**Product**
A six-axis robot arm that welds sheet metal with a fibre laser and travels along a floor track. It comes with its 3 kW welding head.

**Who needs it and why**
- Sheet-metal job shops that weld cabinets, frames and covers in small, changing batches.
- They want long seams with little distortion, and work on several fixtures in one closed laser cell.

**Targets**
- Carry 50 kg at the tool flange, head included.
- Reach at least 1.8 m from the turning axis to the wrist centre.
- Travel at least 2.3 m in use, at 1 m/s.
- Swing at least 70° to each side of square to the track in production.
- Return to a point within ±0.1 mm.
- Fixed and travelling gear fits a floor strip of 5.5 x 1.2 m. Only the arm may sweep beyond it.
- Weigh no more than 2.8 t in all.
- Protective glass changed without tools.
- The operator sees the joint on a screen while teaching.

**Surroundings and interfaces**
- Indoors, with spatter and fume.
- Plain concrete floor with M20 anchors.
- 200 V three-phase, 3.5 kW on average; air at 5 bar; argon.
- Process fibre 9 mm thick with a QBH plug.
- Filler wire of 1.0 mm on S200 spools.
- Tool flange to ISO 9409-1-80-6-M8.
- Controller, laser source and chiller stand apart.

**Safety**
- ISO 10218-1. Drives and beam stop through two channels, and every end of travel on the track is guarded.

**Volume, price and maker**
- 60 a year. A premium product: accuracy and uptime matter more than price.
- The maker is a machine builder with its own sheet-metal and machining shop.
- Its largest mill takes about 2.5 m in one clamping.
- Tooling that pays back only over thousands of pieces is out.

**Design reasoning**

**What the shoulder has to hold**

The worst case is the arm stretched out level with 50 kg on the flange. I estimate the lower arm at 150 kg, the elbow with its drives at 170, the forearm at 65, the wrist at 40 and the elbow's covers at 30. Their centres lie 0.44, 0.90, 1.34, 1.72 and 0.90 m from the shoulder, and the load about 1.9 m. That adds up to some 500 kg m, or 4.9 kN m. This figure sets the shoulder drive. It also tells me to keep weight out of the wrist.

**Link lengths**

The shoulder stands 320 mm in front of the turning axis. The lower arm is 870 mm long. The forearm's line runs 250 mm above the elbow axis and is 810 mm long to the wrist centre. Stretched, this gives 320 + 870 + √(250² + 810²) = 2,038 mm.

**Moving 1.4 tonnes along the floor**

Carriage and arm weigh about 1,415 kg. A ball screw is the obvious accurate drive. But with 2.6 m between supports, a 40 mm screw may turn at only about 800 rpm, and with a 40 mm lead it would need 1,500 rpm for 1 m/s. So I use a module 3 rack and a 22-tooth pinion behind a 10:1 gearbox. At 1 m/s the 2.5 kW motor turns at 2,900 rpm, within its 4,500. Its 16 N m gives 16 x 10 / 0.033 = 4.8 kN, or 4.3 kN after losses, which accelerates the carriage at 3 m/s². The gearbox slides in slots to close the mesh, and two jack screws bear the teeth's thrust.

The bed is two 150 x 250 x 10 box beams on six sleepers and twelve feet. The size 35 rails sit on the beams' outer faces, under covers that catch most of the spatter. The bed is welded and stress-relieved first. Then the seats of rails and rack are milled in two halves of 2,240 mm, which suits the mill. Ground shims behind the four guide blocks take up what remains.

An end switch acts at least 230 mm before each buffer. I allow 50 mm while the relays drop and 175 mm for braking. If the brake then fails, the buffer takes ½ x 1,415 x 1² = 710 J plus the rotor's share, against its 1,200 J.

**Turning, with the lines attached**

A 5.5 kW motor drives the turret through a hollow cycloidal reducer, 156:1 in all. At 150°/s the motor turns at 3,900 rpm. Power and signal trunks rise through an 81 mm tube in the middle. I keep the process fibre out of that tube, because there it would be twisted over a short length. It runs outside, strapped to a conduit that arches from the carriage to the turret and carries the hoses.

The price is swing: the turret would touch the conduit at 136°. A skirt under the turret is therefore the cam of a two-channel safety switch, and drives and beam run only within ±80°. I estimate 41° of overrun from full speed, so the turret stands by 121°. A lever stop ends the bare arm's full turn.

**Shoulder and elbow**

The shoulder has the same 5.5 kW motor. With the elbow's 154:1 it would give 35 x 154 = 5.4 kN m, or 4.5 after losses, and the stretched arm needs 4.9. A stronger motor would need a deeper turret cover. So the shoulder's reducer has 185:1, with an input gear of 15 teeth instead of 18: 35 x 185 = 6.5 kN m, or 5.4 after losses, with 9.8 at peak. The price is speed: the shoulder turns at 140°/s, with the motor at 4,300 rpm. The elbow has 2.5 kW and 154:1, for 2.05 kN m.

Base, turret, lower arm, elbow housing, forearm and wrist base are sand cast. Welded plate was the alternative for turret and arm. It would join thick bearing rings to thin walls and need stress relief before every boring job. At 60 a year a pattern pays and a die does not. The base is cast iron and the others are ductile iron. The turret's hollow pedestal, 148 x 158 mm with walls of 26 mm and more, carries the shoulder. I estimate 60 MPa there at the turret's peak torque, still to be tested.

**Keeping motors out of the wrist**

Three 1 kW motors drive roll, bend and flange. Mounted at the wrist, their 12.6 kg would add about 12.6 x 9.81 x 0.76 = 94 N m at a shoulder that has nothing to spare. They stand at the elbow instead, and three concentric shafts run through the forearm. Its neck is 112 mm outside and 84 inside, so the wall is 14 mm.

Strain wave reducers sit at the joints, rated 140, 190 and 90 N m. At 250°/s the motors turn at 4,200 to 4,900 rpm, below their 6,000. The reducers' maker must confirm 4,200 rpm in grease for bend and flange. Gears are 42CrMo4 or case-hardened steel; the two outer shafts are C45, the inner one hardened. The bend arm, bend housing and belt case are milled aluminium.

**A head beside the flange**

The head is about 730 mm tall from nozzle to collimator. Hung in line under the flange, its centre would lie some 0.63 m from the bend axis: 30 x 9.81 x 0.63 = 185 N m, nearly all of the bend drive's 190. So the beam runs 184 mm beside the flange axis. The flange then carries at most 30 x 9.81 x 0.184 = 54 N m of its 90.

A 500 mm lens focuses 20 mm under the nozzle and slides ±10 mm. A turning wedge circles the beam. The cover glass lies in a drawer held by two knurled screws, with a flat air jet below it. A camera looks past the nozzle at the focus and shows the joint on the turret's monitor. A sprung collision sensor sits between flange and head.

**Covers and lines**

Most covers are 2 mm steel, laser-cut, folded and powder coated, with no press tools. A drag chain with six ways brings every line to the carriage. The front cabinet and the turret's motor cover come off with no line passing through them, so the turret's motors can be reached once an earth lead is undone. Motors, reducers, rails, chain, optics, camera and wire drives are bought.

**Order of building**

The bed is levelled, anchored and fitted with rack, rails and buffers. The carriage goes on its blocks and is shimmed; gearbox and motor follow. Then come base, turret reducer, turret, shoulder reducer, lower arm and shoulder motor. The elbow is built as a unit. Forearm and wrist are set up on a bench and bolted to it. Harness, head and hose loops come last.

**Check against the brief**

- **Payload, 50 kg:** partly missed. The wrist carries it only if its centre lies within 90 / 490 = 0.18 m of the flange axis and, less what the wrist's own weight takes, within 140 / 490 = 0.29 m of the forearm's axis and 190 / 490 = 0.39 m of the bend axis. Stretched level, raising the load takes 4.9 kN m against the motor's 5.4 continuous, or 32 N m of its 35, which it keeps up only to 5,500 / 35 = 157 rad/s, or 49°/s. Holding it there takes at most 4,900 / 185 = 26 N m, as friction then helps. The shoulder's reducer is rated 4.9 kN m, with no margin: a load centred at the bend drive's limit, up to 2.1 m from the shoulder, would take 5.0. It must keep within 1.95 m, or the reducer must be larger. With the 30 kg head, raising takes about 4.5. Before the arm is released for building, the motor's effective torque over the hardest working cycle and the reducer's life must be worked out with weights from the finished drawings. If that torque passes what the motor keeps up at the cycle's speeds, the controller's speeds and accelerations are lowered until it doesn't. The brief sets no distance for the load's centre, so the buyer must also confirm that it will keep within the limits above.
- **Reach:** met, 2,038 mm.
- **Travel and speed:** met, at least 2.5 m between the end switches at 1 m/s.
- **Swing:** met, ±80°.
- **Repeatability:** to be tested.
- **Floor strip:** met, about 4.86 x 1.08 m. At the far end the chain's loop overhangs the track by 212 mm.
- **Mass:** met by estimate, 2,415 kg.
- **Glass without tools, joint on a screen:** met.
- **Ends of the track guarded:** met, by a switch and a buffer at each end.
- **Two-channel stop and ISO 10218-1:** to be tested with the controller. Shoulder and elbow have no end stops in the model yet; these, or safety-rated limits in the controller, must be added.
- **Average power and braking distances:** to be tested.
- **Interfaces:** met as drawn: M20 anchor holes, flange with six M8 on 80 mm, 9 mm fibre to a QBH socket, S200 hub, air and argon lines.
- **Price:** not costed.

Some weak spots stay open. With the head's hose loops fitted, roll is held to ±60°; the buyer must say whether that is enough. With the wrist bent, the head can meet the forearm, so the controller must bar those poses before release. The fibre must be a type rated for flexing on a 100 mm radius. Vented cabinets and the open elbow box rule out a protection class for the whole; if the cell's fume calls for one, filters and a back cover must be added.

design.py (build123d, millimetres) builds the pieces and their assembly, and ends with product, the parts list, where each made piece names the folder of its shop programs. Its other words: bodies: what moves as one, the first standing still; joins: how the copies of a body hold; joints: a tree, each at 0 in the pose drawn; holds_by: the pair that keeps a setting, or hand, or load; stops: copies that meet at the end of a range; couples: gears, screws, belts and cables; followers: pushed along until they touch; cables: drawn only; order: each copy with the way it comes from, and how far; show: about six seconds of the product at work; stands: false if it is held, hung or bolted down; mounted: what a wall, door or bench holds; pushed: stays until it is moved on; in_place: wound, tied or threaded where it sits; yearly: how many are made in a year; spec: the ratings, loads, sizes and flows of such a product; drives: what moves each axis; tools: tool points with their payload. Part 1 of 8:

FILE: design.py
"""Six-axis fibre laser welding robot on a floor track, with its 3 kW welding head."""
import math
from functools import cache
from typing import NamedTuple

from build123d import *


X, Y, Z = Vector(1, 0, 0), Vector(0, 1, 0), Vector(0, 0, 1)
UP = (Align.CENTER, Align.CENTER, Align.MIN)
CUT = Mode.SUBTRACT


def sin(degrees):
    return math.sin(math.radians(degrees))


def cos(degrees):
    return math.cos(math.radians(degrees))


def frame(origin, z, x=None):
    """A place at origin whose own z points along z."""
    z = Vector(z)
    return Plane(origin, x if x is not None else (Y if abs(z.X) > 0.9 else X - z * z.X), z).location


def spot(place, point):
    return (place * Pos(point)).position


def heading(place, way):
    return spot(place, way) - place.position


def around(radius, angles, z=0):
    """Points on a circle: so many evenly spaced, or at the angles listed."""
    angles = [360 * k / angles for k in range(angles)] if isinstance(angles, int) else angles
    return [(radius * cos(a), radius * sin(a), z) for a in angles]


def grid(xs, ys, zs):
    return [(x, y, z) for x in xs for y in ys for z in zs]


def row(first, pitch, count):
    return [first + pitch * k for k in range(count)]


class Bolts(NamedTuple):
    """A set of screws: the points under their heads, the way to the heads, and the grip down to the thread."""
    points: list
    way: Vector
    size: int
    length: int
    grip: float
    kind: str = "ISO4762"

    def at(self, *places):
        return self._replace(points=[spot(place, p) for place in places for p in self.points], way=heading(places[0], self.way))

    def places(self, down=0.0):
        return [frame(Vector(p) - self.way * down, self.way) for p in self.points]


PITCH = {3: 0.5, 4: 0.7, 5: 0.8, 6: 1, 8: 1.25, 10: 1.5, 12: 1.75, 16: 2, 20: 2.5}
TAP_DRILL = {3: 2.5, 4: 3.3, 5: 4.2, 6: 5, 8: 6.8, 10: 8.5, 12: 10.2, 16: 14, 20: 17.5}
CLEAR = {3: 3.4, 4: 4.5, 5: 5.5, 6: 6.6, 8: 9, 10: 11, 12: 13.5, 16: 17.5, 20: 22}
COUNTERBORE = {4: 8.5, 5: 10.5, 6: 11, 8: 15, 10: 18, 12: 21, 16: 26, 20: 33}
CAP_HEAD = {3: (5.5, 2.5), 4: (7, 3), 5: (8.5, 4), 6: (10, 5), 8: (13, 6), 10: (16, 8), 12: (18, 10), 16: (24, 14), 20: (30, 17)}
BUTTON_HEAD = {3: (5.7, 2), 4: (7.6, 2.5), 5: (9.5, 3), 6: (10.5, 4), 8: (14, 5)}
BUTTON = "ISO7380"
SET = "ISO4026"
CLINCH_HOLE, EARTH_HOLE = 6.4, 8.75     # for M5 and M6 self-clinching nuts
EARTH_BOLT, LUG_BARREL, LOCK_THICK = Bolts([(0, 0, 1)], Z, 6, 10, 1), (8.5, 0, 12), 0.7     # on a masked spot of each link and cover, the toothed washer under the lug
PLAY = 0.05         # running clearance, and the diametral play of a pilot
LARGE_PLAY = 0.15   # of a pilot over 300 across
TIGHT = 0.02        # interference of a press fit
BEARING_TIGHT, BEARING_SLIP = 0.01, 0.02    # one ring of a bearing is pressed (k5, N6), the other slides (H7, g6)
SHAFT_RELIEF = 0.2      # a shaft is so much thinner between its seats
LEAD_IN = 0.5
GRINDING = 0.15     # stock a side on a face that is ground
DRAFT, CAST_FILLET = 1.5, 4
SHEET = 2

# ---------------------------------------------------------------- axes
BASE_Z = 400            # base face above the floor
SHOULDER_OUT, SHOULDER_UP = 320, 640
ARM_LENGTH, ARM_LEAN = 870, 50
ELBOW_OFFSET, FOREARM_LENGTH = 250, 810
FLANGE_OUT, BEAM_OUT = 180, 184

SHOULDER = Pos(-SHOULDER_OUT, 0, BASE_Z + SHOULDER_UP)
ARM = SHOULDER * Rot(0, ARM_LEAN, 0)                    # z along the lower arm, x toward its back
ELBOW = Pos(spot(ARM, (0, 0, ARM_LENGTH)) + Z * ELBOW_OFFSET)   # on the forearm's line, above the elbow axis
WRIST = ELBOW * Pos(-FOREARM_LENGTH, 0, 0)
FLANGE = WRIST * Pos(0, 0, -FLANGE_OUT)
HEAD = FLANGE * Pos(-BEAM_OUT, 0, 0)                    # on the beam, level with the flange
ALONG_X, ALONG_Y = frame((0, 0, 0), X, Y), frame((0, 0, 0), Y, X)


# ---------------------------------------------------------------- bought drives, sizes from catalogues
class Motor(NamedTuple):
    name: str
    flange: int
    plate: int
    circle: int
    screw: int
    spigot: float
    length: int
    shaft: int
    reach: int
    plug: int
    grams: int


class Cycloid(NamedTuple):
    name: str
    body: int       # radii
    flange: int
    output: int
    thick: int      # of the flange
    face: int       # of the output, above the seat
    module: float
    sun: int        # teeth of the input gear
    grams: int


class Wave(NamedTuple):
    name: str
    body: int       # radii
    flange: int
    output: int
    depth: int      # of the body, below the seat
    face: int
    hub: int        # radius of the wave generator's hub
    grams: int


LARGE = Motor("AC servo motor 200 V 5.5 kW 35 Nm, 4500 rpm at most, 180 flange, with 24 V brake, absolute encoder and shaft seal", 180, 18, 200, 12, 114.3, 232, 28, 50, 104, 27000)
MEDIUM = Motor("AC servo motor 200 V 2.5 kW 16 Nm, 4500 rpm at most, 130 flange, with 24 V brake, absolute encoder and shaft seal", 130, 12, 145, 8, 110, 240, 22, 45, 92, 14000)
SMALL = Motor("AC servo motor 200 V 1 kW 3.2 Nm, 6000 rpm at most, 80 flange, with 24 V brake, absolute encoder and shaft seal", 80, 8, 90, 6, 70, 200, 19, 40, 39, 4200)
SPIGOT_HIGH, COLLAR = 3, 8
KEYS = {12: (4, 4, 2.5), 19: (6, 6, 3.5), 22: (6, 6, 3.5), 25: (8, 5, 3.1), 28: (8, 7, 4), 35: (10, 6, 3.7)}   # DIN 6885: wide, high, deep in the shaft; part 3, the low form, on the tubes 25 and 35

PINS, PLANET_TEETH = 40, 69
CYCLOID_DEPTH, PLANET_WIDE = 32, 16
L_GEAR = Cycloid("two-stage cycloidal reducer 185:1, 4900 Nm, with main bearings and seal", 150, 195, 145, 25, 35, 1.5, 15, 50000)
U_GEAR = Cycloid("two-stage cycloidal reducer 154:1, 2300 Nm, with main bearings and seal", 112, 138, 110, 22, 28, 1.25, 18, 23000)
S_GEAR = "hollow cycloidal reducer 35:1, 4900 Nm, with centre gear, main bearings and seal"
S_RATIO, S_MODULE, S_PINION_TEETH, S_WHEEL_TEETH = 35, 2.5, 22, 98
R_GEAR = Wave("hollow strain wave reducer size 32, 50:1, 140 Nm, greased for life, with cross roller bearing and seals", 55, 74, 57, 50, 22, 24, 5200)
B_GEAR = Wave("flat strain wave reducer size 40, 100:1, 190 Nm, with cross roller bearing and seal", 55, 84, 57, 26, 22, 14, 5600)
T_GEAR = Wave("flat strain wave reducer size 32, 100:1, 90 Nm, with cross roller bearing and seal", 46, 68, 48, 8, 31, 12, 2600)
WAVE_FLANGE, R_RATIO, B_RATIO, T_RATIO = 18, 50, 100, 100
TRACK_GEAR, TRACK_RATIO = "low-backlash planetary gearbox 10:1, slotted 170 flange, splined shaft ISO 14 8 x 32 x 38", 10
GEARBOX_SIDE, GEARBOX_HIGH, GEARBOX_SPIGOT, GEARBOX_SHAFT = 170, 130, 110, 32
BEARINGS = {"6201": (12, 32, 10), "6005": (25, 47, 12), "6905": (25, 42, 9), "6807": (35, 47, 7), "6809": (45, 58, 7)}
SEAL_CORD, SEAL_GAP, SEAL_GROOVE = 2, 1.6, 2.7     # O-rings are squeezed a fifth
SEAL_RADIUS = {"S": 187, "L": 156, "U": 116, "R": 58.5, "B": 60, "T": 49, "S hub": 146, "L hub": 30, "U hub": 30,
               "S motor": 62, "L motor": 62, "U motor": 59.5, "Tube": 44.25, "Cap": 32.25, "Window": 15.5, "Drawer": 21, "Wrist motor": 37.5}
OVER = Rot(180, 0, 0)


def motor_bolts(motor, length, packing=0):
    """In the motor's own coordinates: its flange face is z = 0, and its shaft points to +z."""
    return Bolts(around(motor.circle / 2, row(45, 90, 4), -motor.plate), -Z, motor.screw, length, motor.plate + packing)


def sun_distance(gear):
    return gear.module * (gear.sun + PLANET_TEETH) / 2


def cycloid_ratio(gear):
    return 1 + PINS * PLANET_TEETH / gear.sun


# ---------------------------------------------------------------- track
TRACK_MID, TRACK_FROM, TRACK_LENGTH = 25, -1575, 4600
TRACK = Pos(TRACK_MID, TRACK_FROM + TRACK_LENGTH / 2, 0)
BEAM_WIDE, BEAM_HIGH, BEAM_WALL, BEAM_OUTSIDE = 150, 250, 10, 373
PAD_THICK, PAD_LONG, PAD_WIDE = 20, 200, 200
SLEEPER_WIDE, SLEEPER_HIGH, SLEEPER_WALL, SLEEPER_PITCH = 120, 60, 6, 890
BEAM_Z = PAD_THICK + SLEEPER_HIGH
BEAM_TOP = BEAM_Z + BEAM_HIGH
SLEEPER_YS = row(-2.5 * SLEEPER_PITCH, SLEEPER_PITCH, 6)
SIDES = [TRACK, TRACK * Rot(0, 0, 180)]                 # the track's two sides are alike; x points outward
GUSSET_THICK, END_THICK, END_NOTCH = 12, 25, 225
BUFFER_D, BUFFER_LONG, BUFFER_X, BUFFER_Z = 100, 150, -195, 495     # takes the 850 J of carriage, arm and rotor at 1 m/s
RAIL_X, RAIL_Z, RAIL_WIDE, RAIL_HIGH, RAIL_LENGTH, RAIL_PITCH = 388, 293, 34, 29, 4480, 80   # profile rail size 35
BLOCK_WIDE, BLOCK_LONG, BLOCK_HIGH, BLOCK_YS = 70, 138, 55, (-200, 780)
# The welded bed is stress-relieved; the seats and shoulders of rails and rack are then milled, half its length at a time.
RAIL_LEDGE, RAIL_SHOULDER = (22, 60), (6, 20)           # the bar, and what is left of it under the rail
HALF_YS = (-RAIL_LENGTH / 4, RAIL_LENGTH / 4)
COVER_THICK, COVER_LONG, COVER_OUT = 3, TRACK_LENGTH / 4, 415
COVER_YS = row(-1.5 * COVER_LONG, COVER_LONG, 4)
TRAY_X, TRAY_HALF, TRAY_FOOT, TRAY_HIGH = 50, 145, 26, 150
TRAY_YS = row(-2 * SLEEPER_PITCH, SLEEPER_PITCH, 5)
CHAIN_X, CHAIN_WIDE, CHAIN_THICK, CHAIN_BEND = 103, 200, 64, 250
# Each line has a way of its own, a tenth wider than a cable and a fifth wider than the hoses
CHAIN_INSIDE, CHAIN_SEPARATOR, CHAIN_WAYS = 45, 3, {"track": 22, "switches": 18, "signal": 31, "power": 34, "hoses": 44, "fibre": 14}
CHAIN_CHEEK = (CHAIN_WIDE - sum(CHAIN_WAYS.values()) - CHAIN_SEPARATOR * (len(CHAIN_WAYS) - 1)) / 2
CHAIN_XS = {name: CHAIN_CHEEK - CHAIN_WIDE / 2 + sum(list(CHAIN_WAYS.values())[:k]) + CHAIN_SEPARATOR * k + wide / 2 for k, (name, wide) in enumerate(CHAIN_WAYS.items())}
TROUGH_HIGH, TROUGH_PLAY, CHAIN_BRACKET = 50, 2, (4, 70, 50)      # the bracket: thick, long, high
TROUGH_HOLES, TROUGH_HOLE_D = [Pos(0, y) for y in row(-350, 350, 3)], 6     # for its plug welds to the tray
CHAIN_MIDDLE = CHAIN_BRACKET[0] + CHAIN_THICK / 2
CHAIN_BOLTS = [Bolts(grid([side * (CHAIN_WIDE / 2 + CHAIN_BRACKET[0])], [-18, 18], [CHAIN_MIDDLE]), X * side, 6, 10, CHAIN_BRACKET[0], BUTTON) for side in (-1, 1)]
TRAY_TOP = BEAM_Z + TRAY_HIGH + SHEET
LEDGE_WIDE, LEDGE_THICK, RACK_SHOULDER, RACK_Z, RACK_HIGH, RACK_BACK = 90, 40, 6, 280, 30, 27
RACK_MODULE, TRACK_PINION_TEETH, RACK_TEETH, RACK_BACKLASH, MESH_TRAVEL = 3, 22, 456, 0.015, 4     # the gearbox slides in slots to close the mesh
PINION_X, PINION_Y = -70, 690
RACK_X = PINION_X - RACK_MODULE * TRACK_PINION_TEETH / 2 - TRACK_MID
RAIL_BOLTS = Bolts(grid([RAIL_X + RAIL_HIGH - 12], row(RAIL_PITCH / 2 - RAIL_LENGTH / 4, RAIL_PITCH, RAIL_LENGTH // RAIL_PITCH // 2), [RAIL_Z]), X, 8, 30, RAIL_HIGH - 12)
COVER_BOLTS = Bolts(grid([250, 346], [-525, 525], [BEAM_TOP + COVER_THICK]), Z, 6, 12, COVER_THICK, BUTTON)
TRAY_BOLTS = Bolts(grid([TRAY_X - TRAY_HALF - 16, TRAY_X + TRAY_HALF + 16], [25 - SLEEPER_PITCH / 2, SLEEPER_PITCH / 2 - 25], [BEAM_Z + SHEET]), Z, 6, 10, SHEET, BUTTON)
SLEEPER_BOLTS = TRAY_BOLTS._replace(points=[(x, y - math.copysign(SLEEPER_PITCH / 2, y), z) for x, y, z in TRAY_BOLTS.points])
RACK_BOLTS = Bolts(grid([RACK_X - 16], row(-1000, 250, 9), [RACK_Z + 20]), Z, 8, 35, 20)
PAD_X = BEAM_OUTSIDE - 75
LEVEL_BOLTS = Bolts([(PAD_X + 150, 65, 40)], Z, 16, 40, 40 - PAD_THICK)
ANCHOR_AT, ANCHOR_D = (PAD_X + 150, -65), 22            # for the hall's M20 floor anchors, which are left out
TRACK_EARTH = frame((150, 0, 160), -Y)

# ---------------------------------------------------------------- carriage and cabinets
DECK_THICK, DECK_LEFT, DECK_NEAR, DECK_FAR, DECK_WAY = 30, -469, -285, 890, 160
# Deck and skirts are welded and stress-relieved; the seats of base, gearbox and guide blocks are then milled.
SKIRT_THICK, SKIRT_Z, SKIRT_OUT, SHIM_THICK, DECK_TOP = 50, 251, 483, 2, BASE_Z + 1
BLOCK_BACK = RAIL_X + BLOCK_HIGH
BLOCK_SEAT = (BLOCK_LONG + 28, 50, 12)                  # long, wide, corner
DECK_RIGHT = TRACK_MID + SKIRT_OUT
DECK_UNDER = DECK_TOP - DECK_THICK
SKIRT_MID = (DECK_NEAR + DECK_FAR) / 2
RIB_THICK, RIB_TOP, RIB_LOW, RIB_UNDER, TAB_OUT, TAB_ENDS = 25, 547, 459, 345, 50, (20, 343, 480)
MIDDLE_RIB_Y = 285
TRAVEL = (TRACK_FROM + BUFFER_LONG - DECK_NEAR + RIB_THICK, TRACK_FROM + TRACK_LENGTH - BUFFER_LONG - DECK_FAR - RIB_THICK)
# The chain is 2,650 long. Its loop goes half as far as the carriage, and keeps a straight run at both ends of the travel.
CHAIN_FIXED, CHAIN_MOVING = TRACK.position.Y + TRAY_YS[3] - SLEEPER_PITCH / 2, DECK_FAR + CHAIN_BRACKET[1]
CHAIN_LOOP, CHAIN_Z = CHAIN_MOVING + TRAVEL[1] / 2 + 60, TRAY_TOP + CHAIN_MIDDLE
CHAIN_TOP = CHAIN_Z + 2 * CHAIN_BEND
CHAIN_POST, CHAIN_SLOT = CHAIN_TOP - CHAIN_MIDDLE, CHAIN_WIDE - 10
CHAIN_BRACKETS = [Pos(CHAIN_X, CHAIN_FIXED - CHAIN_BRACKET[1] / 2 - 2, TRAY_TOP), Pos(CHAIN_X, CHAIN_MOVING - CHAIN_BRACKET[1] / 2, CHAIN_POST)]
SKIRTS = [Pos(TRACK_MID, SKIRT_MID, 0) * Rot(0, 0, a) for a in (0, 180)]
BLOCK_OFFSET = (BLOCK_YS[1] - BLOCK_YS[0]) / 2
BLOCK_BOLTS = Bolts(grid([SKIRT_OUT], [-36, 36], [RAIL_Z - 25, RAIL_Z + 25]), X, 8, 50, SKIRT_OUT - BLOCK_BACK)
BLOCKS = [Pos(0, y, 0) for y in (-BLOCK_OFFSET, BLOCK_OFFSET)]
GEARBOX = frame((PINION_X, PINION_Y, BASE_Z), -Z, -X)
GEARBOX_FLANGE, GEARBOX_WASHER = 14, (25, 10.5, 4)      # thick washers bridge the slots
GEARBOX_BOLTS = Bolts(around(100, row(45, 90, 4), -GEARBOX_FLANGE - GEARBOX_WASHER[2]), -Z, 10, 40, GEARBOX_FLANGE + GEARBOX_WASHER[2])
# Two screws push the flange until the mesh is closed, and then bear the teeth's 4 kN of thrust
JACK, JACK_BLOCK, JACK_LONG = Pos(PINION_X + GEARBOX_SIDE / 2, PINION_Y, DECK_TOP), (6, 26, 120, 22), 35     # the block: from, to, long, high
JACK_BOLTS = Bolts(grid([JACK_LONG], [-45, 45], [8.5]), X, 8, JACK_LONG, JACK_LONG - JACK_BLOCK[1])
TRACK_MOTOR = GEARBOX * Pos(0, 0, -GEARBOX_HIGH)
TRACK_PINION_FROM, TRACK_PINION_WIDE = BASE_Z - RACK_Z - RACK_HIGH - 2, 31
SPLINES, SPLINE_D, SPLINE_WIDE = 8, 38, 6               # ISO 14, 8 x 32 x 38
PINION_GUARD, PINION_GUARD_Z, RACK_WAY = 62, 238, (-24, RACK_Z + RACK_HIGH + 4)
CABINET_LEFT, CABINET_RIGHT, CABINET_TOP, CABINET_HEM = 224, 572, 674, 225
REAR_NEAR, REAR_LEFT, REAR_TOP, REAR_FOOT, REAR_NOTCH = 440, -430, 843, 404, (-240, 700)
REAR_HOOD_Y, REAR_LEDGE, REAR_SLOPE = 312, 700, (400, 540)
REAR_BACK, REAR_STEP, REAR_UNDER = DECK_FAR - 2, CABINET_LEFT - SHEET, REAR_TOP - SHEET
# The lid gives a hand the way to the track motor's plugs, the gearbox's screws and the chain's end.
REAR_LID_LAP, REAR_LID = 28, [(-226, 550), (226, 550), (226, REAR_NEAR + 4), (484, REAR_NEAR + 4), (484, REAR_BACK - 2), (-226, REAR_BACK - 2)]
REAR_LID_BOLTS = Bolts(grid([-212, 140], [564, 872], [REAR_TOP + SHEET]) + grid([240], [458], [REAR_TOP + SHEET]) + grid([470], [458, 665, 872], [REAR_TOP + SHEET]), Z, 5, 6, 2 * SHEET, BUTTON)
CLEATS, CLEAT_SIDE = [Pos(REAR_LEFT, y, DECK_TOP) for y in (350, 660)], 40
CLEAT_BOLTS = Bolts([(0, 0, CLEAT_SIDE / 2)], -X, 6, 12, SHEET, BUTTON)
DECK_EARTH = Pos(380, 300, BASE_Z)
CABINET_EARTHS = [frame((275, 335, CABINET_TOP - SHEET), -Z), frame((450, REAR_BACK - SHEET, 600), -Y)]
FRAME_THICK, FRAME_BAR, FRAME_YS = 12, 28, (-188, 122, 520, 820)
VENT_FIRST, VENT_PITCH, VENT_SIZE, VENT_COUNT = (272, 625), (50.6, 43.4), (36, 32), (6, 4)
VENT_BOLTS = Bolts(grid([243, 557], [DECK_NEAR], [470, 655]) + grid([237], [DECK_NEAR], [500, 630]), -Y, 5, 10, SHEET, BUTTON)
FRAME_BOLTS = Bolts(grid([CABINET_RIGHT], [0], [550, 653]), X, 6, 12, SHEET, BUTTON)
FRAMES = [Pos(0, y, 0) for y in FRAME_YS]
TOP_BOLTS = Bolts(grid([450, 540], [0], [CABINET_TOP]), Z, 6, 12, SHEET, BUTTON)
CONDUIT_PLATE, PLATE_TOP_BOLTS = (425, FRAME_YS[0] - 12, FRAME_YS[1] + 12), TOP_BOLTS.at(*FRAMES[:2])     # it stays on the frames, with the lines, when the cabinet is drawn off: from x, near, far
COVER_POST_X, COVER_POST_Y = CABINET_LEFT + SHEET, (270, 390)
CABINET_TOP_BOLTS = TOP_BOLTS._replace(points=grid([COVER_POST_X + FRAME_THICK / 2], [293, 376], [CABINET_TOP]))
HEM_BOLTS = FRAME_BOLTS._replace(points=[(CABINET_RIGHT, 0, CABINET_HEM + 12)])
FRONT_CABINET_BOLTS = [FRAME_BOLTS.at(*FRAMES[:2]), HEM_BOLTS.at(*FRAMES[:2]), CABINET_TOP_BOLTS]
CONDUIT_D, CONDUIT_HOLE = 62, 56
CONDUIT_BOLTS = Bolts(grid([-35, 35], [-35, 35], [6]), Z, 5, 12, 6 + SHEET)
CONDUIT_START, FIBRE_START = Pos(518, -12, CABINET_TOP), Pos(548, -74, CABINET_TOP)
BUSH_HOLE, GLAND_THREAD, GLAND_HOLE, FIBRE_SLOT = 20, 16, 16.4, 10
HOME_GLAND, FAR_GLAND = frame((REAR_LEFT, 400, 440), -X), frame((-60, REAR_BACK, 620), Y)
HOME_SWITCH = Pos(152, DECK_NEAR - RIB_THICK, 350)
HOME_BOLTS = Bolts(grid([-12, 32], [-8], [38]), -Y, 6, 20, 8)
HOME_FACE, HOME_HALF = (8, 56), 70
# The chain's loop leaves no room for the near switch at the far end. The far one hangs back under its rib, out of the buffer's stroke
FAR_SWITCH = Pos(-112, DECK_FAR + RIB_THICK + HOME_FACE[0], HOME_SWITCH.position.Z)
FAR_BOLTS = HOME_BOLTS._replace(points=[(x, 0, z) for x, y, z in HOME_BOLTS.points], way=Y).at(FAR_SWITCH)
HOME_SWITCHES = [HOME_SWITCH, FAR_SWITCH]
# A dog lies under the whole depth of its switch from 230 before the buffer until the buffer is spent. From 1 m/s the carriage runs 50 while the relays drop, and brakes in 175.
END_RUN, END_DOG_LONG, END_DOG_THICK, END_DOG_Z, END_DOG_OUT, FAR_DOG_OUT = 230, 350, 4, (RACK_Z + 10, BEAM_TOP - 2), 100, 62     # the far one stays clear of the pinion's guard
END_DOG = Pos(0, HOME_SWITCH.position.Y - HOME_FACE[0] + TRAVEL[0] + END_RUN - END_DOG_LONG / 2 - TRACK.position.Y, 0)
END_DOG_BOLTS = Bolts(grid([BEAM_OUTSIDE - BEAM_WIDE - END_DOG_THICK], [-150, 0, 150], [END_DOG_Z[0] + 14]), -X, 6, 12, END_DOG_THICK)
CLIPS = [Pos(x, DECK_NEAR - RIB_THICK, 431) for x in (-260, -65)]
BOARD_THICK, BOARD_RISE, BOARD_SIZE, BOARD_CORNER, BOARD_HOLES = 1.6, 6, (80, 48), 2, (70, 38)
BOARD_BOLTS = Bolts(grid([-BOARD_HOLES[0] / 2, BOARD_HOLES[0] / 2], [-BOARD_HOLES[1] / 2, BOARD_HOLES[1] / 2], [BOARD_THICK]), Z, 3, 16, BOARD_THICK + BOARD_RISE)
BATTERY_PLUGS, CELL_AT = {"arm": (-12, -16), "track": (12, -16)}, (0, 4)
HEAD_PLUGS = {"camera": (-22.5, 16), "focus": (-7.5, 16), "weave": (7.5, 16), "sensor": (22.5, 16), "valve": (-22.5, -16), "trunk": (10, -16), "interlock": (26, -16), "safety": (33, 0)}

# ---------------------------------------------------------------- base and turret
BASE_R, BASE_TOP, BASE_ROOM, FOOT_X, FOOT_Y, FOOT_HIGH = 235, 583, 200, 290, 270, 35
BASE_WINDOW, BASE_PORT = (140, 80, 495), (200, 160)     # wide, high, centre; wide, high
BASE_FOOT = [(sx * x, sy * y, 25) for sx, sy, turn in ((1, 1, 1), (-1, 1, -1), (-1, -1, 1), (1, -1, -1)) for x, y in ((FOOT_X, 195), (205, FOOT_Y))[::turn]]
BASE_BOLTS = Bolts([(sx * x, sy * y, BASE_Z + FOOT_HIGH - 2) for x, y in ((250, 172), (178, 232)) for sx in (-1, 1) for sy in (-1, 1)], Z, 20, 60, FOOT_HIGH - 2)
BASE_DOWELS, DOWEL_D, BASE_DOWEL_DEEP = [Pos(-255, y, BASE_Z) for y in (-110, 110)], 12, 20
PANEL_THICK, PANEL_HALF = 30, 100
PANEL_BOLTS = Bolts(grid([FOOT_X + PANEL_THICK], [-81, 81], [445, 535]), X, 16, 55, PANEL_THICK)
# The front cabinet's inner wall is in two halves, which are screwed to the panel's edges and go with the arm
INNER_WALL_Z, INNER_WALL_END, INNER_WALL_TAB = (BASE_Z + FOOT_HIGH + 5, CABINET_TOP - SHEET - 1), COVER_POST_Y[0] - 2, 85
INNER_WALLS = [Pos(0, 0, sum(INNER_WALL_Z) / 2) * side for side in (Location(), OVER)]
INNER_WALL_BOLTS = Bolts(grid([FOOT_X + PANEL_THICK / 2], [PANEL_HALF + SHEET], [-66, 66]), Y, 6, 12, SHEET, BUTTON)
BATTERY_BOARD = frame((FOOT_X + PANEL_THICK + BOARD_RISE, 0, 592), X, Y)    # it stays with the arm, and its lead joins the harness behind the sockets
BATTERY_WAY, BATTERY_WAY_D = frame((FOOT_X + PANEL_THICK, -65, BASE_WINDOW[2]), X), 8
# The turret's dog throws a lever over to one of two blocks, so that the stop lies 3 degrees past each end of the full turn.
STOP_TOP, STOP_THICK, STOP_SHELF, STOP_HALF, STOP_BLOCK = 670, 25, (245, 420), 110, (280, 324)
STOP_PIVOT, STOP_SWING, STOP_WIDE, STOP_REACH, STOP_PIN = Pos(385, 0, STOP_TOP), 27, 34, 150, 20
STOP_THREAD = Bolts([(0, 0, 0)], Z, 16, 22, 0)
DOG, DOG_X, DOG_HALF, DOG_Z = Rot(0, 0, 180), (218, 281), 22, (677, 714)
DOG_SEAT, DOG_SUNK, DOG_BOSS, STOP_BUFFER = (98, 2 * DOG_HALF + 2 * PLAY, 10.5), 13, 45, 10     # the seat's flanks take the dog's blow
DOG_BOLTS = Bolts(grid([234, 265], [0], [DOG_Z[0] + DOG_SUNK]), -Z, 12, 45, DOG_Z[1] - DOG_Z[0] - DOG_SUNK)
# The turret would touch the conduit at 136 degrees. With the conduit fitted, a safety switch lets drives and beam run only while it sees the turret's cam,
# to 80 degrees either way; from full speed, with the arm stretched, relays and brake then take 41 degrees more. Its nuts set the gap.
SWING_LIMIT, SWING_GAP, SWING_D, SWING_LONG, SWING_NUT = 80, 5, 30, 60, (36, 5)
CAM_R, CAM_WALL, CAM_FOOT, RIB_R, RIB_Z, RIB_ANGLES = 229, 11, 634, 248, 697, (144, 214, 284)
SWING_SWITCH = frame((0, CAM_R + SWING_GAP, CAM_FOOT + SWING_D / 2 + 3), Y)
SWING_POST_Y, SWING_POST_HALF, SWING_POST_LAP = (MIDDLE_RIB_Y - 6, MIDDLE_RIB_Y), 32, 60
SWING_THREAD = {"d": SWING_D, "pitch": 1.5, "from": (0, 0, 0)}
SOCKETS = [frame((FOOT_X + PANEL_THICK, 0, BASE_WINDOW[2] + z), X, Y) for z in (-21.5, 21.5)]
SOCKET_BOLTS = Bolts(grid([-52, 52], [0], [5]), Z, 4, 10, 5)
S_SEAT = Pos(0, 0, BASE_TOP)
S_BODY, S_DEPTH, S_OUTPUT, S_FACE, S_HOLLOW = 180, 43, 176, 89, 45
S_CASE_BOLTS = Bolts(around(205, row(11.25, 22.5, 16), 39), Z, 12, 60, 39)
TURRET_BOSS, TURRET_FOOT, TURRET_UNDER, TURRET_TOP = 205, BASE_TOP + S_FACE - 4, 712, 757
TURRET_PLAN = [(-200, -268, 20), (75, -268, 60), (262, -232, 30), (302, -20, 60), (302, 110, 40), (170, 260, 60), (-130, 260, 60), (-290, 115, 30), (-290, -60, 30), (-200, -150, 40)]
S_OUT_BOLTS = Bolts(around(158, [201, *row(215, 17, 4), *row(-17, 17, 9)], TURRET_TOP - 20 - BASE_TOP), Z, 16, 90, TURRET_TOP - 20 - BASE_TOP - S_FACE)
S_ROOM, S_ROOM_TOP, S_WHEEL_Z, S_WHEEL_WIDE = 142, 722, 692, 20
S_MOTOR_ANGLE, S_PAD = -55, 762
S_DISTANCE = S_MODULE * (S_PINION_TEETH + S_WHEEL_TEETH) / 2
S_MOTOR = Rot(0, 0, S_MOTOR_ANGLE) * frame((S_DISTANCE, 0, S_PAD), -Z, -X)
S_PINION_END, S_POCKET, S_POCKET_DEEP = S_PAD - S_WHEEL_Z + 1, 68, 85
S_PLUG_BOLTS = Bolts(around(95, [60, 195], TURRET_TOP), Z, 8, 10, 0)     # grease inlet and outlet
TUBE_D, TUBE_SEAT, TUBE_WALL, TUBE_Z, TUBE_GROOVE = 88.9, 89.1, 4, (550, 770), 565
HARNESS_D, TWIST_HIGH = 34, 45
TRUNKS, TRUNK_HIGH = [(-18, 30), (18, 28)], 75          # power and signal, side by side through the base: place and diameter
BASE_CLAMP, TWIST_CLAMP = Pos(112, 0, BASE_Z), Pos(-105, 195, TURRET_TOP) * Rot(0, 0, 138)   # the harness twists between these
TWIST_BOLTS, BASE_CLAMP_BOLTS = (Bolts(grid([0], [-half, half], [8]), Z, 6, 20, 8) for half in (33, 50))
TURRET_EARTH = Pos(-60, -60, TURRET_TOP)
TURRET_DATUM = (70, 262, 24)    # wide, its face, high
RING_R, RING_Y, RING_PARTING, RING_RECESS, RING_FACE, DRUM_R = 220, (35, 98), 60, 204, 45, 166
L_MOTOR_FACE, L_RECESS = 123, L_GEAR.flange + 1.5
PEDESTAL_X, PEDESTAL_Y, PEDESTAL_FILLET, BUTTRESS_BACK = (-288, -140), (-28, 130), 14, -55     # at the root
PEDESTAL_WALL, PEDESTAL_WINDOW, PEDESTAL_WINDOW_AT = 26, 40, frame((-222, 0, 794), Y)     # the core comes out at a window in each side
L_MOTOR_Y, L_SEAT_Y, L_ROOM, L_WALL = -35, 70, 124, 32
L_SEAT = SHOULDER * frame((0, L_SEAT_Y, 0), Y, X)
L_MOTOR = SHOULDER * frame((0, L_MOTOR_Y, 0), Y, -Z)
L_CASE_BOLTS = Bolts(around(180, [*row(-10, 20, 14), 270], RING_FACE + 1 - L_SEAT_Y), -Z, 12, 45, L_SEAT_Y - RING_FACE - 1)
L_CASE_SUNK, L_CASE_WAY = 7, (23, RING_FACE - PEDESTAL_Y[0] + 3)    # the lower ones are reached through the pedestal: diameter, length
L_OUT_BOLTS = Bolts(around(112, row(15, 30, 12), L_GEAR.face + 28), Z, 16, 55, 28)
L_PLUG_BOLTS = Bolts(grid([0], [-108, 108], [0]), -Z, 8, 10, 0).at(L_MOTOR)     # grease inlet and outlet
BOX_NEAR, BOX_FRONT, BOX_HIGH, BOX_LOW, BOX_STEP, BOX_CUT, BOX_FAR = -278, -416, 1144, 1072, -140, (70, 117), -46
BOX_PLAN = [(BOX_FRONT, BOX_NEAR), (68, BOX_NEAR), (272, -244), (320, -4)]
BOX_RAIL_THICK, BOX_RAIL_WIDE = 20, 22
BOX_RAIL_BOLTS = Bolts([(x, y, TURRET_TOP + BOX_RAIL_THICK) for x, y in ((-170, -252), (-30, -252), (230, -227), (278, -85))], Z, 8, 35, BOX_RAIL_THICK)
BOX_SIDE_BOLTS = Bolts(grid([-311, -130, 48], [BOX_NEAR], [TURRET_TOP + 11]), -Y, 6, 12, SHEET, BUTTON)
BOX_BACK = Vector(*BOX_PLAN[3]) - Vector(*BOX_PLAN[2])
BOX_BACK_BOLTS = Bolts([Vector(*BOX_PLAN[2], TURRET_TOP + 11) + BOX_BACK * f for f in (0.45, 0.92)], BOX_BACK.normalized().cross(Z), 6, 12, SHEET, BUTTON)
# Wall, hood and lid are a cover that is drawn off toward the motors' ends, and no line passes through it. Back, junction box and conduit shelf stay on the turret.
JUNCTION_X, JUNCTION_FAR, JUNCTION_TOP = (150, 317), 100, 1000
JUNCTION_RAIL_Y, JUNCTION_RAIL_THICK, JUNCTION_RAIL_HIGH = (2, 94), 5, 48
JUNCTION_RAIL_BOLTS = Bolts(grid([195, 275], [48], [TURRET_TOP + JUNCTION_RAIL_THICK]), Z, 8, 35, JUNCTION_RAIL_THICK)
JUNCTION_BOLTS = [Bolts(grid([x], [14, 82], [TURRET_TOP + 36]), way, 6, 12, SHEET, BUTTON) for x, way in zip(JUNCTION_X, (-X, X))]
CONDUIT_END, SHELF_HALF, SHELF_DEEP = Pos(0, 46, BOX_LOW), 52, 70
CONDUIT_KNEE, CONDUIT_TURN, CONDUIT_SLEEVE = (44, 42), 45, 22      # the elbow's knee: height, radius
CONDUIT_MOUTH = Pos(CONDUIT_KNEE[1], 0, CONDUIT_KNEE[0]) * Rot(0, CONDUIT_TURN, 0) * Pos(-CONDUIT_KNEE[1], 0)
STALK_ANGLE, STALK_R, STALK_SIDE, STALK_WALL, STALK_END, STALK_FOOT = 38, 206, 50, 3, -290, 10
STALK = SHOULDER * Pos(STALK_R * sin(STALK_ANGLE), 0, STALK_R * cos(STALK_ANGLE))
STALK_PAD = STALK * Rot(0, STALK_ANGLE, 0)
STALK_BOLTS = Bolts(grid([-48, 48], [RING_Y[0] - STALK_FOOT], [0]), -Y, 8, 25, STALK_FOOT)
POST_Y, POST_HIGH = -240, 85
MONITOR_HINGE = STALK * Pos(-STALK_SIDE / 2, POST_Y, 80)
HINGE_BOLTS, HINGE_ACCESS = Bolts(grid([STALK_WALL], [-14, 14], [-18, 18]), X, 4, 8, STALK_WALL), 9
MONITOR = MONITOR_HINGE * Pos(-44, 0, 8) * Rot(0, -7, 0)
VESA_BOLTS = Bolts(grid([3], [-37.5, 37.5], [-37.5, 37.5]), X, 4, 10, 3)   # VESA 75

# ---------------------------------------------------------------- lower arm
ARM_PARTING, ARM_WALL, ARM_EDGE = 160, 15, 20
ARM_ROWS = [(70, 156, 114, 178), (170, 127, 107, 201), (270, 103, 107, 213), (370, 91, 112, 216), (470, 88, 116, 216), (570, 89, 115, 213), (670, 95, 108, 203), (790, 108, 98, 172)]   # along, half width, near, far
ARM_ROOM = (182, 740)
ARM_HOLES = [(327, 80), (582, 72)]
MARK_PADS = [(-62, 100, 255), (-30, 99, 655)]           # pads for the zero marks
MARK_BOLTS = Bolts([(x + side * 10, face, along) for x, face, along in MARK_PADS for side in (-1, 1)], -Y, 5, 6, 0)
U_MOTOR_Y, U_SEAT_Y = -48, 60
PILOT = 3
SHOULDER_HUB = (200, L_SEAT_Y + L_GEAR.face - PILOT, 186, 146, 166)     # radius, near, far, pocket, cover
ELBOW_HUB = (141, U_SEAT_Y + U_GEAR.face - PILOT, 178, 100, 118)
L_ON_ARM = frame((0, L_SEAT_Y, 0), Y, X)
U_ON_ARM = frame((0, U_SEAT_Y, ARM_LENGTH), Y, X)
U_OUT_BOLTS = Bolts(around(84, row(15, 30, 12), U_GEAR.face + 25), Z, 12, 45, 25)
HUB_COVER_THICK, HUB_SINK, HUB_BLEND = 3, 4, 20
HUB_BOLTS = [Bolts(around(hub[4] - 10, row(45, 90, 4), hub[2] - HUB_SINK + HUB_COVER_THICK), Z, 5, 12, HUB_COVER_THICK, BUTTON) for hub in (SHOULDER_HUB, ELBOW_HUB)]
HUBS = [frame((0, 0, z), Y, X) for z in (0, ARM_LENGTH)]
GUARD_X, GUARD_Z, GUARD_FAR, GUARD_FRONT, GUARD_POST = 114, (330, 700), 262, -80, 50
GUARD_SEAT, GUARD_BOSS_D = GUARD_FAR - SHEET - GUARD_POST, 28
GUARD_BOLTS = Bolts(grid([GUARD_X + SHEET], [ARM_PARTING], [380, 670]), X, 8, 16, SHEET, BUTTON)
GUARD_POST_BOLTS = Bolts(grid([-60], [GUARD_FAR], [400, 580]), Y, 8, 60, SHEET + GUARD_POST)
ARM_EARTH, EARTH_SEAT, SEAT_SUNK = frame((-55, GUARD_SEAT, 490), Y), 24, 8
WAYS_Y, HARNESS_WAYS = 238, [(-15, HARNESS_D), (25, 30), (62, 9)]    # under the guard: place and diameter of harness, hoses and fibre
HARNESS_CLAMPS = [Pos(0, 0, z) for z in (GUARD_Z[0] + 20, GUARD_Z[1] - 20)]
HARNESS_BOLTS = Bolts(grid([-45, 80], [GUARD_FAR], [0]), Y, 6, 16, SHEET, BUTTON)
SPOOL, SPOOL_D, SPOOL_WIDE, SPOOL_BORE, SPOOL_SEAT = frame((20, GUARD_FAR, 490), Y, X), 200, 55, 52, 12   # ISO 544 S200
SPOOL_BOLTS = Bolts(around(36, 3, 5), Z, 5, 12, 5 + SHEET)

# ---------------------------------------------------------------- elbow and forearm
U_AXIS = frame((0, 0, -ELBOW_OFFSET), Y, X)
U_SEAT, U_MOTOR = U_AXIS * Pos(0, 0, U_SEAT_Y), frame((0, U_MOTOR_Y, -ELBOW_OFFSET), Y, -X)
U_CASE_BOLTS = Bolts(around(127, row(11.25, 22.5, 16), 11), Z, 10, 30, 11)
U_ROOM, U_WALL, U_DRUM, U_DRUM_Y, SHELF_Z = 102, 24, 150, (-90, 80), -138
U_RECESS_R, U_MOTOR_FACE = U_GEAR.flange + 1, (190, 140, 20, 3)    # the face: long, wide, corner, deep
U_RECESS = (128, 96, 18)                                # radius, top, slope
U_PLUG_BOLTS = Bolts(grid([-84, 84], [0], [0]), -Z, 8, 10, 0).at(U_MOTOR)   # grease inlet and outlet
U_LUG_Y = U_DRUM_Y[0] + 25
U_LUG_BOLTS = Bolts(grid([6, 36], [U_LUG_Y], [-ELBOW_OFFSET - U_DRUM - 11]), -Y, 8, 14, 0)     # for a dog that would shorten the range; none is fitted
BULKHEAD_X, BULKHEAD_THICK, BULKHEAD_R, BULKHEAD_SLOT = -140, 40, 158, (270, 92, 16)
BARREL_BACK, BARREL_TOP, BARREL_WALL = 5, 125, 33       # the barrel behind the bulkhead slopes down to the drum
DIAGONAL = 35                                           # the three wrist motors stand in a slanted row
R_MODULE, R_PINION_TEETH, R_WHEEL_TEETH = 1.5, 36, 84
MOTOR_PITCH = R_MODULE * (R_PINION_TEETH + R_WHEEL_TEETH) / 2
PLATE_THICK, STOOL_HIGH, STOOL_BORE, CASE_BORE = 15, 50, 54, 43
DRIVE = frame((BULKHEAD_X - PLATE_THICK, 0, 0), -X, (0, -sin(DIAGONAL), -cos(DIAGONAL)))   # on the motor plate's front: z forward, x to the R motor
R_MOTOR, B_MOTOR = (DRIVE * Pos(x, 0, -PLATE_THICK) * Rot(0, 0, 180) for x in (MOTOR_PITCH, -MOTOR_PITCH))
T_MOTOR = DRIVE * Pos(0, 0, -PLATE_THICK - STOOL_HIGH) * Rot(0, 0, 180)
B_TEETH, IDLER_TEETH = 32, 28                           # B goes one to one through an idler, in the same grease room
PLATE_SEATS = [DRIVE * Pos(x, 0, -PLATE_THICK) for x in (-MOTOR_PITCH, 0, MOTOR_PITCH)]
B_IDLER, B_IDLER_PIN, B_IDLER_HIGH, B_IDLER_NEEDLE = DRIVE * Pos(-MOTOR_PITCH / 2, 0), 10, 16, (14, 12)
B_IDLER_THREAD = Bolts([(0, 0, 0)], Z, 8, 13, 0)
PLATE_DOWELS, PLATE_DOWEL_D, PLATE_DOWEL_DEEP = [Rot(0, 0, a) * Pos(108, 0) for a in (126, 306)], 8, 12
DOWEL_SLOT = (PLATE_DOWEL_D + 2, PLATE_DOWEL_D + TIGHT)     # in motor plate and housing the first dowel has a hole, and the second a slot that points at it
PLATE_EARTH = frame((BULKHEAD_X, -180, 20), X)
CASE_R, CASE_HIGH, CASE_POCKET, CASE_ROOM, CASE_LOBE, CASE_SPIGOT = 140, 64, 54, 68, 34, (90, 4)
CASE_LAND, CASE_SEAL_BEND = 3.5, 12     # the O-ring runs round the gear room, inside every screw and dowel
CASE_ANGLES = [35, 70, 110, 145, 215, 250, 290, 325]
CASE_BOLTS = Bolts(around(122, CASE_ANGLES, CASE_HIGH - 14), Z, 12, 90, CASE_HIGH - 14 + PLATE_THICK)
PLATE_BOLTS = Bolts(around(112, [90, 270], -PLATE_THICK + 9), -Z, 8, 20, PLATE_THICK - 9)
FOREARM_FLANGE = 18
FOREARM_BOLTS = Bolts(around(85, [*row(36, 36, 4), *row(216, 36, 4)], CASE_HIGH - 20), -Z, 10, 35, 20)
R_WHEEL_Z, R_WHEEL_WIDE, R_WHEEL_HUB, R_HUB_Z = 36, 14, 58, 24
FOREARM_BACK, R_SEAT_X = BULKHEAD_X - PLATE_THICK - CASE_HIGH, -602
FOREARM_SKIN = [(98, FOREARM_BACK), (99, FOREARM_BACK - FOREARM_FLANGE + 2), (71, FOREARM_BACK - FOREARM_FLANGE, 4), (72, -262, 3), (76, -266), (76, -279, 2), (66, -284, 4), (56, -306, 30), (56, -414, 4), (61, -420, 4), (61, -500, 40), (81, -551, 14), (75, R_SEAT_X)]
FOREARM_BORE = 84
R_SEAT = frame((R_SEAT_X, 0, 0), -X, Y)
R_CASE_BOLTS = Bolts(around(66, row(15, 30, 12), WAVE_FLANGE - 7), Z, 6, 25, WAVE_FLANGE - 7)
R_OUT_BOLTS = Bolts(around(48, row(22.5, 45, 8), R_GEAR.face + 20), Z, 8, 35, 20)
CHANNEL_Y, CHANNEL_X, CHANNEL_HALF, CHANNEL_THICK = -82, (-556, -264), 17, 1.5
CHANNEL_BOLTS = Bolts(grid([-547, -273], [CHANNEL_Y - CHANNEL_THICK], [-8, 8]), -Y, 4, 8, CHANNEL_THICK, BUTTON)
R_MARK_BOLTS = Bolts(grid([-582], [CHANNEL_Y - CHANNEL_THICK], [-6, 6]), -Y, 4, 8, CHANNEL_THICK, BUTTON)
NEEDLE_D, NEEDLE_LONG = 16, 10
R_SHAFT, B_SHAFT, T_SHAFT = (35, 26, 38), (25, 15, 29), 12      # concentric: seats, bore, collar
R_SHAFT_Z = (34, -R_SEAT_X + BULKHEAD_X - PLATE_THICK - 32)
WRIST_Z = FOREARM_LENGTH + BULKHEAD_X - PLATE_THICK     # the wrist centre, from the motor plate
B_SHAFT_X, T_SHAFT_X = (30, WRIST_Z - 3), (11, WRIST_Z + 24)
THRUST_THICK, THRUST_PLAY, STEADY_LONG = 1.9, 0.1, 16
CLIP_Z, CLIP_GROOVE, CLIP_THICK = B_SHAFT_X[1] + THRUST_PLAY + THRUST_THICK, 10, 1.2    # DIN 6799
PULLEY_D, BELT_WIDE, BELT_THICK = 39, 15, 2.5           # 3GT, 44 teeth, drawn at their roots
HOOD_X = (-168, 188)
HOOD = [(-250, -114), (-300, -67), (-300, 111), (-250, 167), (110, 167), (166, 112), (166, -60)]
HOOD_INSIDE = [(-249, -111), (-298, -65), (-298, 109), (-248, 165), (108, 165), (164, 110), (164, -58)]
HOOP_X, HOOP_THICK = 34, 12
HOOD_EARTH = frame((110, HOOD_INSIDE[-1][0], 60), -Y)
# Harness, hoses and fibre cross the elbow in loops outside the lower arm's sweep, and come in through a third clamp, under a lip of the box
HOOD_LIP, ELBOW_CLAMP = (-30, 130), frame((33, 150, HOOD[-1][1] - GUARD_FAR + SHEET), -Y, X)    # the lip: from x, to y
HOOD_XS = [BULKHEAD_X - PLATE_THICK / 2, HOOP_X]
HOOD_NEAR_BOLTS = Bolts(grid(HOOD_XS, [HOOD[1][0]], [-46, 77]), -Y, 6, 12, SHEET)
HOOD_FAR_BOLTS = Bolts(grid(HOOD_XS, [HOOD[6][0]], [-20]), Y, 6, 12, SHEET)
STAY_D, STAY_AT = 20, [(-275, -30), (-240, 135), (146, 96)]
STAY_FRONT_BOLTS = Bolts([(BULKHEAD_X - PLATE_THICK, y, z) for y, z in STAY_AT], -X, 8, 30, PLATE_THICK)
STAY_BACK_BOLTS = Bolts([(HOOP_X + HOOP_THICK / 2, y, z) for y, z in STAY_AT], X, 8, 25, HOOP_THICK)
STAY_END_BOLTS = [bolts._replace(points=[(bolts.points[0][0], 0, 0)]) for bolts in (STAY_FRONT_BOLTS, STAY_BACK_BOLTS)]
HOSE_HOLE, ROOF_HOLE = (-205, 95, 56), (98, -52, 50)
ROOF_Z, ROOF_THICK, ROOF_X, ROOF_Y = HOOD[3][1], 10, (-162, 150), (-125, 75)
ROOF_BOLTS = Bolts(grid(HOOD_XS, [-112, 62], [ROOF_Z + ROOF_THICK]), Z, 6, 25, ROOF_THICK + SHEET)
SWIVEL_THICK, SWIVEL_HALF, SWIVEL_HIGH, SWIVEL_LEG = 3, 30, 52, 26

ROOF_SWIVEL = Pos(40, -52, ROOF_Z + ROOF_THICK)
LUG_BOLTS = Bolts(grid([-15, 15], [-SWIVEL_HALF - 14], [SWIVEL_THICK]), Z, 5, 10, SWIVEL_THICK)
# A shoulder screw, locked to the carrier, turns in a bush; a wave washer presses the lug between two friction washers
PIVOT_D, PIVOT_LONG, PIVOT_BUSH, FRICTION_WASHER, PIVOT_SPRING, PIVOT_NUT = 8, 10, 10, (20, 8.2, 1.6), (16, 8.4, 0.5), (6, 10, 7)
CARRIER_HALF, CARRIER_BACK, CARRIER_TOP = SWIVEL_HALF - FRICTION_WASHER[2], -30, 105
PIVOT, PIVOT_THREAD = frame((0, -CARRIER_HALF, SWIVEL_HIGH), -Y), Bolts([(0, 0, 0)], Z, 6, 11, 0)
PIVOT_LUG, PIVOT_DISC, PIVOT_FACE = (Pos(0, 0, FRICTION_WASHER[2] + k * SWIVEL_THICK) for k in range(3))
DISC_BOLTS = Bolts(around(15.5, row(45, 90, 4), SWIVEL_THICK), Z, 4, 6, SWIVEL_THICK, BUTTON)
CARRIER_WAYS, CARRIER_CLAMP_HIGH = [(0, 0, 9), (9, -10, 10), (9, 10, 10)], 20     # fibre and water: place and diameter
CARRIER_BOLTS = [Bolts(points, way, 5, 10, SWIVEL_THICK) for points, way in ((grid([CARRIER_BACK], [-12, 12], [CARRIER_TOP - 10]), -X), ([(-10, -CARRIER_HALF, CARRIER_TOP - 10)], -Y))]
FEEDER_TILT, FEEDER_SIZE, BRACKET_THICK = 30, (248, 100, 135), 6
FEEDER_KNEE = (224, ROOF_Z + ROOF_THICK + BRACKET_THICK)
FEEDER = Pos(FEEDER_KNEE[0], 12, FEEDER_KNEE[1]) * Rot(0, FEEDER_TILT, 0) * Pos(-62, 0, 8)
BRACKET_BOLTS = Bolts(grid([95, 135], [-8, 32], [FEEDER_KNEE[1]]), Z, 6, 16, BRACKET_THICK)
FEEDER_BOLTS = Bolts(grid([95, 170], [-20, 20], [-8 - BRACKET_THICK]), -Z, 6, 25, BRACKET_THICK + 8 + SHEET)
FEEDER_COVER_BOLTS = Bolts(grid([120, 222], [-FEEDER_SIZE[1] / 2], [24]), -Y, 5, 10, SHEET)
FEEDER_BACK_BOLTS = Bolts(grid([FEEDER_SIZE[0]], [-32, 32], [24, 108]), X, 5, 10, SHEET)
# The wire runs on one line: in at the back wall's slot, through two pairs of rolls, and out under the motor
WIRE_D, WIRE_Z, WIRE_WAY, LINER_D, LINER_SEAT, ROLL_D, ROLL_XS, DRIVE_FRONT = 1, 48, 2, 5, 15, 30, (95, 165), 8
KNOB_XS, FEEDER_BUSH, FEEDER_PLUGS = (55, 222), frame((0, 0, WIRE_Z), -X), [frame((-26, -26, z), -Y) for z in (70, 92)]
SADDLE, SADDLE_Y, SADDLE_THICK = [(FOREARM_BACK + 58, -176), (FOREARM_BACK, -170), (FOREARM_BACK, -103)], (-62, 12), 3
SADDLE_BOLTS = Bolts(grid([FOREARM_BACK - SADDLE_THICK], [-48, -24], [-112]), -X, 5, 12, SADDLE_THICK)

# ---------------------------------------------------------------- wrist, from its centre
WRIST_BACK = FOREARM_LENGTH + R_SEAT_X - R_GEAR.face + 2
WRIST_FRONT, WRIST_FLANGE, NECK_R, BARREL_R, BARREL_NEAR, NOSE_END = -48, 72, 38, 52, -52, -62
WRIST_ROOM, NECK_BORE, CAP_R, CAP_THICK, B_SEAT_Y = 66, 36, 42, 6, 72
B_SEAT = frame((0, B_SEAT_Y, 0), Y, X)
B_FLANGE, WRIST_HEADS, MITRE_WAY, PIN_D = 15, (41, WRIST_BACK - 22), 30, 4
B_CASE_BOLTS = Bolts(around(74, row(15, 30, 12), WAVE_FLANGE - 7), Z, 6, 25, WAVE_FLANGE - 7)
B_OUT_BOLTS = Bolts(around(45, row(22.5, 45, 8), B_GEAR.face + 9), Z, 8, 20, 9)
CAP_BOLTS = Bolts(around(37.5, row(45, 90, 4), WRIST_FRONT - CAP_THICK), -Z, 4, 12, CAP_THICK, BUTTON).at(ALONG_X)
B_MARK_Y, B_MARK_PAD = -74, (WRIST_BACK - 21, WRIST_BACK - 2, 18)
B_MARK_BOLTS = Bolts(grid([WRIST_BACK - 12], [B_MARK_Y - CHANNEL_THICK], [-10, 10]), -Y, 4, 8, CHANNEL_THICK, BUTTON)
B_MITRE, T_MITRE = (2, 30, 10), (1.5, 18, 6)            # module, teeth, face
B_HUB_END, T_HUB_END, T_PIN_Z, B_PIN_Z = 48, 28, 22, 39
STUB_Z, STUB_COLLAR = (11, 91), (46, 52)
LOWER_AXIS = 95
B_SHAFT_AT, T_SHAFT_AT = frame((0, 0, 0), X, Y), frame((0, 0, 0), X, -Y)
B_WHEEL_AT = frame((0, 0, 0), Y, X) * Rot(0, 0, 180 / B_MITRE[1])
STUBS = [frame((0, 0, 0), -Y, X) * Rot(0, 0, 180 / T_MITRE[1]), frame((0, 0, -LOWER_AXIS), -Y, -Z) * Rot(0, 0, 180 / T_MITRE[1])]
T_WHEEL_AT = frame((0, 0, -LOWER_AXIS), -Z, -Y)
KEEPER_BOLTS = Bolts(around(19.25, 3, -NOSE_END + SHEET), Z, 3, 8, SHEET, BUTTON).at(frame((0, 0, 0), -Y, Z))
T_DRUM, T_HUMP, T_TOP, T_UNDER, T_LUG, T_NEAR, T_ROOM = 63, (24, 26, -72), -95, -134, 42, -54, 40
T_SEAT = frame((0, 0, T_UNDER), -Z, X)
BEND_ARM_Y, BEND_ARM_R = (B_SEAT_Y + B_GEAR.face - 2, 112), 62      # the wrist stays within 128 of the T axis, and the head passes 6 outside that
BEND_ARM_BOLTS = Bolts(grid([-24, 24], [BEND_ARM_Y[1] - 9], [-105, -123]), Y, 8, 30, BEND_ARM_Y[1] - 9 - BEND_ARM_Y[0])
SMALL_DOWEL, DOWEL_DEEP = 6, 8
BEND_DOWELS = [frame((x, BEND_ARM_Y[0], -114), Y) for x in (-34, 34)]
CAP_PLUGS = Bolts(grid([WRIST_FRONT - CAP_THICK], [0], [-18, 18]), -X, 8, 8, 0, SET)     # grease inlet and outlet of the mitres' room and the B reducer
BEND_PLUGS = [Bolts([(side * T_DRUM, 0, -106)], X * side, 8, 8, 0, SET) for side in (-1, 1)]     # and of the lower mitres and the T reducer
T_CASE_BOLTS = Bolts(around(56, 6, WAVE_FLANGE), Z, 5, 30, WAVE_FLANGE)
T_OUT_BOLTS = Bolts(around(39, row(30, 60, 5), T_GEAR.face + 8), Z, 6, 20, 8)
BELT_CASE_Y, BELT_FLOOR, BELT_ROOM, BELT_COVER_HIGH = -100, -66, 27, 18
BELT_CASE = [(-34, 38, 10), (-48, 24, 10), (-48, -118, 10), (-38, -131, 6), (38, -131, 6), (48, -118, 10), (48, 24, 10), (34, 38, 10)]
BELT_CASE_WAYS = (52, 27)
T_BELT, IDLER_D, IDLER_WRAP, IDLER_ROOM, IDLER_HIGH, IDLER_THROW = frame((0, 0, 0), -Y, -Z), 20, 20, 26, 27, 1.5
IDLER_REACH = (PULLEY_D + IDLER_D) / 2 + BELT_THICK
